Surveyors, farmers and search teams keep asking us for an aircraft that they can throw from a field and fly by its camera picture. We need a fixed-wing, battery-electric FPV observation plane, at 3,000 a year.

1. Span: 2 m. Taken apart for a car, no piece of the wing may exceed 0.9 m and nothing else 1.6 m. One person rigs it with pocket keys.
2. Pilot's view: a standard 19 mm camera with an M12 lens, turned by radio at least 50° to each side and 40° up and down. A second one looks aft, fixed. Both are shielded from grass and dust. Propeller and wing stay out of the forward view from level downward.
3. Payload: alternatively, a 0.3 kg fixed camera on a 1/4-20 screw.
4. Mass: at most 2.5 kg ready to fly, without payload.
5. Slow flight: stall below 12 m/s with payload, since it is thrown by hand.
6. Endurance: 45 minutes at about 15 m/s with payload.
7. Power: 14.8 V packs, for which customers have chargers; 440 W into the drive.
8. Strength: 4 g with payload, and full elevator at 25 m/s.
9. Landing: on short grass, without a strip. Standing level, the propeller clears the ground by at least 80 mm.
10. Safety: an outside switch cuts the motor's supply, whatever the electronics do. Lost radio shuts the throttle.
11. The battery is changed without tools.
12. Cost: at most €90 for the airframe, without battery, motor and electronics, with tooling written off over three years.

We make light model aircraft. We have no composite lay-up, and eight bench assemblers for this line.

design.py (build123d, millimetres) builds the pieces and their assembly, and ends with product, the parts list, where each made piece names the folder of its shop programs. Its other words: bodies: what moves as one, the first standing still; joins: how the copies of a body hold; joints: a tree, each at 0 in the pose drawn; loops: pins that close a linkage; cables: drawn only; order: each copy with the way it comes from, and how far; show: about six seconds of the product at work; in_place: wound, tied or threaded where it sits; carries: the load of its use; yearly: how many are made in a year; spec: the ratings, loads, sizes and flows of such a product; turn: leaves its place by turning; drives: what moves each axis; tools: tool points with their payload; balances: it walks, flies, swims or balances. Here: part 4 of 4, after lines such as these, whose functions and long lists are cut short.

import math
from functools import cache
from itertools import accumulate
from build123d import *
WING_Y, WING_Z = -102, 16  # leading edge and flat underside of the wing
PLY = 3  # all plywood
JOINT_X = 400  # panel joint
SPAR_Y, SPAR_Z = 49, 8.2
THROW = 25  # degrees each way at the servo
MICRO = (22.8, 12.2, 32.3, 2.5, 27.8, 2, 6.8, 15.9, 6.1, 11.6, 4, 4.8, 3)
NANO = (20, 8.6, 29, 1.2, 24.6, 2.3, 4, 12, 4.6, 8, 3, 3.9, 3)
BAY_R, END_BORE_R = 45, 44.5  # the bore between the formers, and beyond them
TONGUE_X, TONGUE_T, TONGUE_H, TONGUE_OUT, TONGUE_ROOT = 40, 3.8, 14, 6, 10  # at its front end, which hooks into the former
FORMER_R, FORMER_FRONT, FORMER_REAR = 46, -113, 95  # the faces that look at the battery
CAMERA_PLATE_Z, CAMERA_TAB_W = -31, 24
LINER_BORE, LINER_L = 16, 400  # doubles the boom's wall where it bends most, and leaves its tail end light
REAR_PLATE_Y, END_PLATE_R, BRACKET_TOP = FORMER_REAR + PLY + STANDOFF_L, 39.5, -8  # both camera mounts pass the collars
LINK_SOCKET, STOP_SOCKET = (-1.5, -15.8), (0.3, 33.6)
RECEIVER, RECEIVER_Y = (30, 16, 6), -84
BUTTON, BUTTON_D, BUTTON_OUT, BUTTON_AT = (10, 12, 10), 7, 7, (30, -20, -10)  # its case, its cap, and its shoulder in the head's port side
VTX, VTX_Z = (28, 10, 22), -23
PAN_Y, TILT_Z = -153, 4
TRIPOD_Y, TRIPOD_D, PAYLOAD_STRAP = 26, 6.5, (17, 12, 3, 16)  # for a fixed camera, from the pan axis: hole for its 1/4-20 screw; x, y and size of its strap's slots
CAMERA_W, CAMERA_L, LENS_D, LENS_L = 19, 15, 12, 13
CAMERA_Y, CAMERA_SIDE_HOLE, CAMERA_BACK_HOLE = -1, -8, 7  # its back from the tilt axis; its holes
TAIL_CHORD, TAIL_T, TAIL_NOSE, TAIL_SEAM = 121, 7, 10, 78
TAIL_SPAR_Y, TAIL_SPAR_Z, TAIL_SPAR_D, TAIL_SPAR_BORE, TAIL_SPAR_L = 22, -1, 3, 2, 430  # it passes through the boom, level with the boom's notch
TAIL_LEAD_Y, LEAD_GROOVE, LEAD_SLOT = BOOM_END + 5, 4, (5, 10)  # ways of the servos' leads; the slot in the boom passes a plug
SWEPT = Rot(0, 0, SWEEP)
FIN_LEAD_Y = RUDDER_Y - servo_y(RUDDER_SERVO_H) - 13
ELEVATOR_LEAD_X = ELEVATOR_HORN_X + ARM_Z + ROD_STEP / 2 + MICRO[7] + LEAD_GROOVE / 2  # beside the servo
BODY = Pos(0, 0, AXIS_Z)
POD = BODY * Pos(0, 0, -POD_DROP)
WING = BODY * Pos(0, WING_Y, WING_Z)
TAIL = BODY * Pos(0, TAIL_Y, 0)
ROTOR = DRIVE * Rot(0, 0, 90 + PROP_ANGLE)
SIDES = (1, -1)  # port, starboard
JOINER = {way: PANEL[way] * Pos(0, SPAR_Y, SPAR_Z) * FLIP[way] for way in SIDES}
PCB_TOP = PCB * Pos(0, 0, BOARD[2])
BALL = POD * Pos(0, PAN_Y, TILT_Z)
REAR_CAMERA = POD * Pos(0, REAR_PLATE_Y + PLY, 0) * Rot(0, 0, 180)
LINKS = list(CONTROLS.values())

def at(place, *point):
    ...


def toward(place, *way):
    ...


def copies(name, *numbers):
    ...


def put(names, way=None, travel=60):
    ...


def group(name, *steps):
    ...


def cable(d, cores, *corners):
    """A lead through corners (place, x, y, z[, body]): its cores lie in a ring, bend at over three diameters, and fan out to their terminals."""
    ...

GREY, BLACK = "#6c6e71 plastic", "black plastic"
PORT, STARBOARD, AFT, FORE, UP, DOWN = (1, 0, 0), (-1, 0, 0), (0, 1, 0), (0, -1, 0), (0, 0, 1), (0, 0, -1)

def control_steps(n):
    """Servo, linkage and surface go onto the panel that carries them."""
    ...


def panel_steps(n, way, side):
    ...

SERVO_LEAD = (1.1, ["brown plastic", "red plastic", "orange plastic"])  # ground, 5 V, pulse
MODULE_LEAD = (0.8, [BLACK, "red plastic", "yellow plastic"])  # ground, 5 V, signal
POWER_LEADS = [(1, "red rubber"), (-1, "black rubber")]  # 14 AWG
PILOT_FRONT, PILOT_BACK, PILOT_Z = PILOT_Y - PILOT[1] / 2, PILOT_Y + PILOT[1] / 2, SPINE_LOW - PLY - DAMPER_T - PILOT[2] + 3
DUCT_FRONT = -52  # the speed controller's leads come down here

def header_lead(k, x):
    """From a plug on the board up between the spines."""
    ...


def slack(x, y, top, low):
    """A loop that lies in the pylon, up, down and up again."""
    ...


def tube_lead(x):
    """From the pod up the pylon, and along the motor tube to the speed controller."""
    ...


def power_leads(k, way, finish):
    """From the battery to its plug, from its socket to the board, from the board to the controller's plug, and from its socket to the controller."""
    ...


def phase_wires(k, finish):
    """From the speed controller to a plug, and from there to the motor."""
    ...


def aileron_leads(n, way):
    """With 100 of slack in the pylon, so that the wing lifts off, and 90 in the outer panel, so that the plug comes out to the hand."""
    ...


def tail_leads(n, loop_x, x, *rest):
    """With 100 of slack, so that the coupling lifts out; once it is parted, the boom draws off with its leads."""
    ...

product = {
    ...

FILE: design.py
    "tools": [
        {"on": "Front camera plate-1", "at": at(POD, 0, PAN_Y + TRIPOD_Y, CAMERA_PLATE_Z + PLY), "payload_kg": 0.3},  # a fixed camera on its 1/4-20 screw, in the gimbal's place
        {"on": "Camera-1", "at": at(BALL, 0, CAMERA_Y - CAMERA_L - LENS_L, 0), "payload_kg": 0.02},  # a heavier lens on the gimbal
    ],
    "balances": True,  # it flies; on the ground it rests on its skid and one wing tip
    "carries": [{"on": ["Battery tray-1"], "newtons": 23}, {"on": ["Front camera plate-1"], "newtons": 12}],  # the largest battery and the camera payload at 4 g
    # Rails: 14.8 V, 30 A peak, from the 4S pack through its XT60 connector, the power board's shunt, stop transistor and 40 A of fuses, and a second XT60, to the speed controller;
    #        5 V, 5 A, from the board's step-down converter (4 A fuse, surge diode) to the six servos (4.2 A stalled), each behind a 1.1 A resettable fuse of its own;
    #        5 V, 1 A, from a second converter (1 A fuse), by the twelve-core link lead, to the autopilot (0.8 A with all that it feeds), which no servo's fault reaches.
    # Motor: 40 A speed controller in the motor tube, which also cuts off before the pack is empty; three 16 AWG phase wires with a plug each; no brake or encoder. Its throttle lead is on header 3.
    # Servos: own drivers and potentiometers; pan and tilt on headers 1 and 2, ailerons on 4 and 5, rudder on 6, elevator on 7. The tail servos' leads are lengthened, and run in the boom.
    # Autopilot: takes receiver, satellite receiver, both cameras and the board's current and voltage signals; gives the seven pulses and the video, and shuts the throttle when the radio is lost.
    # Safety button: under the port wing root. Latched in, it turns the stop transistor on; out, or with its lead broken, the motor has no supply, whatever the autopilot does, unless the transistor itself has failed short.
    "cables": [
        *[c for k, lead in enumerate(POWER_LEADS) for c in power_leads(k, *lead)],
        *[c for k, finish in enumerate(("red rubber", "yellow rubber", "black rubber")) for c in phase_wires(k, finish)],
        *cable(*SERVO_LEAD, *header_lead(2, -2), (POD, 0, DUCT_FRONT, 39), *tube_lead(0)),
        *aileron_leads(1, 1),
        *aileron_leads(2, -1),
        *tail_leads(3, -3.6, -1.6, (TAIL, -1.6, FIN_LEAD_Y, 3), (TAIL, -1.4, FIN_LEAD_Y, 12), (LINKS[2]["servo"], 13, 0, 5 - MICRO[7]), (LINKS[2]["servo"], MICRO[8], 0, 5 - MICRO[7])),
        *tail_leads(4, 0.3, 1.6, (TAIL, 1.6, TAIL_SPAR_Y + 8, 4), (TAIL, 1.6, TAIL_LEAD_Y, -1.8), (TAIL, ELEVATOR_LEAD_X, TAIL_LEAD_Y, -1.8), (TAIL, ELEVATOR_LEAD_X, TAIL_SPAR_Y + 4, -1.8), (LINKS[3]["servo"], 11, 0, 7 - MICRO[7]), (LINKS[3]["servo"], MICRO[8], 0, 7 - MICRO[7])),
        *cable(*SERVO_LEAD, *header_lead(0, -5), (POD, -7.5, 30, 36), (POD, -7.5, -95, 36), (POD, -9, -106, 25.5), (POD, -12, -123, 25), (POD, -16, -123, -25), (POD, -16, PAN_Y + 10, -25.5), (POD, -NANO[1] / 2, PAN_Y + 10, -25.5)),
        *cable(*SERVO_LEAD, *header_lead(1, 6), (POD, 7.5, 30, 36), (POD, 7.5, -95, 36), (POD, 8, -106, 25.5), (POD, 8, -122, 25), (BALL, 0, 18, 24), (BALL, 0, 0, 24, "yoke"), (BALL, 26, 4, 18, "yoke"), (BALL, 26, 8, NANO[1] / 2, "yoke")),
        *cable(*MODULE_LEAD, (POD, 20, PILOT_FRONT, PILOT_Z), (POD, 20, 7, PILOT_Z), (POD, 18, 2, 31), (POD, 18, -96, 31), (POD, 0, -106, 25.5), (POD, -4, -124, 26), (BALL, -8, 24, 6), (BALL, 0, 12, 0, "camera"), (BALL, 0, CAMERA_Y, 0, "camera")),
        *cable(*MODULE_LEAD, (POD, 16, PILOT_FRONT, PILOT_Z), (POD, 16, 7, PILOT_Z), (POD, 14, 2, 30), (POD, 12, RECEIVER_Y + RECEIVER[1] / 2, 30)),
        *cable(0.6, [BLACK] * 12, (PCB_TOP, *LINK_SOCKET, 0), (PCB_TOP, *LINK_SOCKET, 24), (POD, 13, 58, PILOT_Z), (POD, 13, PILOT_BACK, PILOT_Z)),
        *cable(0.8, [BLACK, "white plastic"], (PCB_TOP, *STOP_SOCKET, 0), (PCB_TOP, *STOP_SOCKET, 7), (POD, -20, 8, 31), (POD, -6, -3, 31), (POD, 5, -14, 46), (BODY, 6.5, *BUTTON_AT[1:]), (BODY, BUTTON_AT[0] - BUTTON[2], *BUTTON_AT[1:])),
        *cable(*MODULE_LEAD, (POD, 7, PILOT_FRONT, PILOT_Z), (POD, 7, 7, PILOT_Z), (POD, 3, 5, 32), (POD, -8, 4, 39), *slack(-8, 14, -45, -92), (BODY, -8, -6, -40), (BODY, -8, 5, -10), (BODY, -8, 5, WING_Z)),
        *cable(*MODULE_LEAD, (POD, 18, PILOT_BACK, PILOT_Z), (POD, 18, 54, PILOT_Z), (POD, 14, 70, 26), (POD, 10, 104, 25), (POD, 0, 125, 0), (REAR_CAMERA, 0, 0, 0)),
        *cable(*MODULE_LEAD, (POD, 21, PILOT_BACK, PILOT_Z), (POD, 21, 54, PILOT_Z), (POD, 17, 70, 26), (POD, 14, 104, 25), (POD, 22, 120, 0), (POD, 22, REAR_PLATE_Y - 3, VTX_Z), (POD, VTX[0] / 2, REAR_PLATE_Y - 3, VTX_Z)),
    ],
    "order": [
        put("Frame side-2"),
        put(copies("Insert nut", 1, 2, 3, 4), STARBOARD, 20),
        group("nut plate", put("Nut plate-1"), put("Nut trap-1", DOWN, 20), put(copies("Wing nut", 1, 2, 3, 4), DOWN, 20), put("Nut plate-2", DOWN, 20)),
        put("@nut plate", PORT),
        group("boom socket", put("Boom socket-1"), put("Boom dowel-1", PORT, 30)),
        put("@boom socket", PORT),
        put(["Pylon former-1", "Tube socket-1"], PORT),
        put(copies("Lead coupling", 1, 2, 3, 4), PORT),
        put("Frame side-1", PORT),
        put("Motor tube-1", FORE),
        group("boom", put("Boom-1"), put("Boom liner-1", FORE, LINER_L + 10)),
        put("@boom", AFT, 100),
        put(copies("Socket washer", 1, 2, 3, 4), PORT, 20),
        put(copies("Socket bolt", 1, 2, 3, 4), PORT),
        put(["Avionics shelf-1", "Receiver-1"], DOWN, 20),
        put("Damping pad-1", DOWN, 20),
        put("Autopilot-1", DOWN, 20),
        group("front former", put("Pod former-1"), put(copies("Insert nut", 9, 10), AFT, 20), put(copies("Battery buffer", 1, 2), AFT, 20)),
        put("@front former", FORE),
        group("board plate", put("Board plate-1"), put(copies("Insert nut", 5, 6, 7, 8), STARBOARD, 20), put(copies("Spacer", 1, 2, 3, 4), PORT, 20)),
        group("tray", put("Battery tray-1"), put("Battery pad-1", UP, 20), put("@board plate", UP, 20)),
        put("@tray", AFT, 240),
        group("rear former", put("Pod former-2"), put(copies("Insert nut", 11, 12), FORE, 20)),
        put("@rear former", AFT),
        put(copies("Standoff", 1, 2), AFT, 20),
        put("Starboard body-1", STARBOARD, 80),
        group("port half", put("Port body-1"), put("Magnet-1", PORT, 30), put("Safety button-1", STARBOARD, 50)),
        put("@port half", PORT, 80),
        put("Collar-1", FORE),
        put("Collar-2", AFT),
        group("rear camera", put("Rear camera plate-1"), put("Camera-2", AFT, 30), put(copies("Plate screw", 1, 2), FORE, 20), put("Video transmitter-1", FORE, 20)),
        put("@rear camera", AFT),
        put(copies("Mount screw", 3, 4), AFT, 40),
        group(
            "gimbal",
            put("Front camera plate-1"),
            put(["Camera servo case-1", "Camera servo output-1"], UP, 30),
            put(copies("Ear screw", 1, 2), UP, 20),
            put(copies("Ear nut", 1, 2), DOWN, 20),
            group("yoke", put("Yoke-1"), put(copies("Ear nut", 3, 4), STARBOARD, 6)),
            put("@yoke", UP, 30),
            put("Camera screw-3", UP, 40),
            group("camera", put("Camera-1"), put("Drive cheek-1", PORT, 20), put("Idle cheek-1", STARBOARD, 20), put("Camera screw-1", PORT, 10), put("Camera screw-2", STARBOARD, 10)),
            put("@camera", UP, 50),
            put("Tilt pin-1", STARBOARD, 20),
            put(["Camera servo case-2", "Camera servo output-2"], PORT, 30),
            put(copies("Plate screw", 3, 4), PORT, 20),
            put("Hood-1", FORE, 40),
            put("Camera bracket-1", AFT, 20),
        ),
        put("@gimbal", FORE, 80),
        put(copies("Mount screw", 1, 2), FORE),
        *[step for n, way in ((1, FORE), (2, AFT)) for step in (put(f"Dome-{n}", way), put(f"End ring-{n}", way), put(f"Ring screw-{2 * n - 1}", PORT, 20), put(f"Ring screw-{2 * n}", STARBOARD, 20))],
        put("Skid-1", DOWN, 20),
        group("controller", put("Speed controller-1"), put("Controller pad-1", FORE, 60)),
        put("@controller", FORE, 130),  # its long leads and their plugs go first, drawn down to the hatch on a cord
        put("Ballast ring-1", FORE, 60),
        put(copies("Motor plug", 1, 2, 3), FORE, 50),  # mated ahead of the tube, and fed back in with the motor
        group("motor", put("Motor mount-1"), put(["Motor base-1", "Motor windings-1", "Motor bell-1"], FORE, 30), put(copies("Motor screw", 1, 2, 3, 4), AFT, 40)),
        put("@motor", FORE, 40),
        put("Clamp bolt-1", PORT, 30),
        put("Clamp nut-1", STARBOARD, 20),
        put("Tail spar-1", PORT, TAIL_SPAR_L / 2 + 20),
        put("Port fairing-1", PORT, 30),
        put("Starboard fairing-1", STARBOARD, 30),
        group("fin", put("Fin-1"), put("Fin strip-1", PORT, 20), *control_steps(3)),
        put("@fin", UP),
        group("tailplane", put("Tailplane-1"), put(copies("Tail cover", 1, 2), UP, 20), *control_steps(4)),
        put("@tailplane", UP, 40),
        put(copies("Tail cover", 3, 4), DOWN, 20),
        group("spar", put("Centre spar-1"), put("Joiner sleeve-1", PORT, 70), put("Joiner sleeve-2", STARBOARD, 70)),
        group(
            "centre section",
            put("Centre panel-1"),
            put(["@spar", "Satellite receiver-1"], DOWN, 30),
            put("Wing saddle-1", UP, 40),
            put("Magnet-4", UP, 30),
            *[put(f"{name}-{n}", way, 50) for n, way in ((1, PORT), (2, STARBOARD)) for name in ("Joint rib", "Incidence pin")],
            put("Servo socket-1", PORT, 40),
            put("Servo socket-2", STARBOARD, 40),
            put(copies("Centre cover", 1, 2), DOWN, 20),
        ),
        put("@centre section", UP),
        put(copies("Wing screw", 1, 2, 3, 4), UP),
        group("oval", put("Oval cover-1"), put("Magnet-3", DOWN, 20)),
        put("@oval", UP, 30),
        *panel_steps(1, 1, "port"),
        *panel_steps(2, -1, "starboard"),
        group("board", put("Power board-1"), put(copies("Header", *range(1, 8)), PORT, 20)),
        {"put": ["@board"], "path": [[8, 0, 0], [0, -80, 0], [80, 0, 0]]},  # the board and all that is plugged into it go in by the hatch, and come out by it
        put(copies("Board screw", 1, 2, 3, 4), PORT, 90),
        put(copies("Servo plug", *range(1, 8)), PORT, 80),
        {"put": ["Controller plug-1"], "path": [[0, 0, -12], [70, 0, 0]]},
        {"put": ["Controller socket-1"], "path": [[0, -10, 0], [0, 0, -12], [70, 0, 0]]},
        put("Battery socket-1", PORT, 50),
        put("Battery-1", PORT, 100),
        {"put": copies("Strap", 1, 2), "in_place": "tied"},  # fed round under the tray
        {"put": ["Battery plug-1"], "path": [[0, -8, 0], [50, 0, 0]]},
        group("hatch", put("Hatch-1"), put("Magnet-2", STARBOARD, 20)),
        {"put": ["@hatch"], "turn": {"at": at(POD, BAY_R + 2, FORMER_FRONT, 0), "axis": list(UP), "angle": -6}, "path": [[0, TONGUE_OUT + 2, 0], [40, 0, 0]]},  # tongue first
        put("Prop adapter-1", FORE, 30),
        put("Set screw-3", toward(ROTOR, 1, 0, 0), 20),
        put("Propeller-1", FORE, 40),
        put("Spinner-1", FORE, 30),
    ],
    "show": [
        {"move": {"propeller": 720, "port aileron servo": THROW, "starboard aileron servo": -THROW, "pan": 60}, "seconds": 1.2},
        {"move": {"propeller": 1800, "port aileron servo": -THROW, "starboard aileron servo": THROW, "rudder servo": THROW, "pan": -60, "tilt": 20}, "seconds": 1.4, "steady": True},
        {"move": {"propeller": 2880, "port aileron servo": 0, "starboard aileron servo": 0, "rudder servo": -THROW, "elevator servo": THROW, "pan": 0, "tilt": 45}, "seconds": 1.4, "steady": True},
        {"move": {"propeller": 3600, "rudder servo": 0, "elevator servo": -THROW, "tilt": -45}, "seconds": 1, "steady": True},
        {"move": {"propeller": 4320, "elevator servo": 0, "tilt": 0}, "seconds": 1},
    ],
    # Balance, behind the leading edge, with the ballast ring: the neutral point lies at about 119 at 14 m/s, and at 112 at 25 m/s as boom and wing give. With the battery fully
    # forward the plane balances at 90, a margin of 18 and 14 % of the chord. The camera payload moves that to 79, and sliding the battery aft then takes it back to 85.
    # The lightest pack allowed, 0.5 kg and 150 long, balances at 99 without the payload, strapped fully forward, as it must be.
    "spec": {
        "grams": 2300,
        "size": [2054, 1390, None],
        "volts": 14.8,
        "watts": 440,
        "loads": [  # lift at 4 g with the payload, less the wing's own weight, where it acts along the span; and full elevator at 25 m/s
            *[{"on": f"Outer spar-{n}", "newtons": 22, "way": list(UP), "at": at(JOINER[way] * SWEPT, 280, 0, 0)} for n, way in zip((1, 2), SIDES)],
            *[{"on": "Centre spar-1", "newtons": 16.5, "way": list(UP), "at": at(WING, way * JOINT_X / 2, SPAR_Y, SPAR_Z)} for way in SIDES],
            {"on": "Boom-1", "newtons": 15, "way": list(DOWN), "at": at(TAIL, 0, TAIL_CHORD / 4, 0)},
        ],
    },
}  # fmt: skip
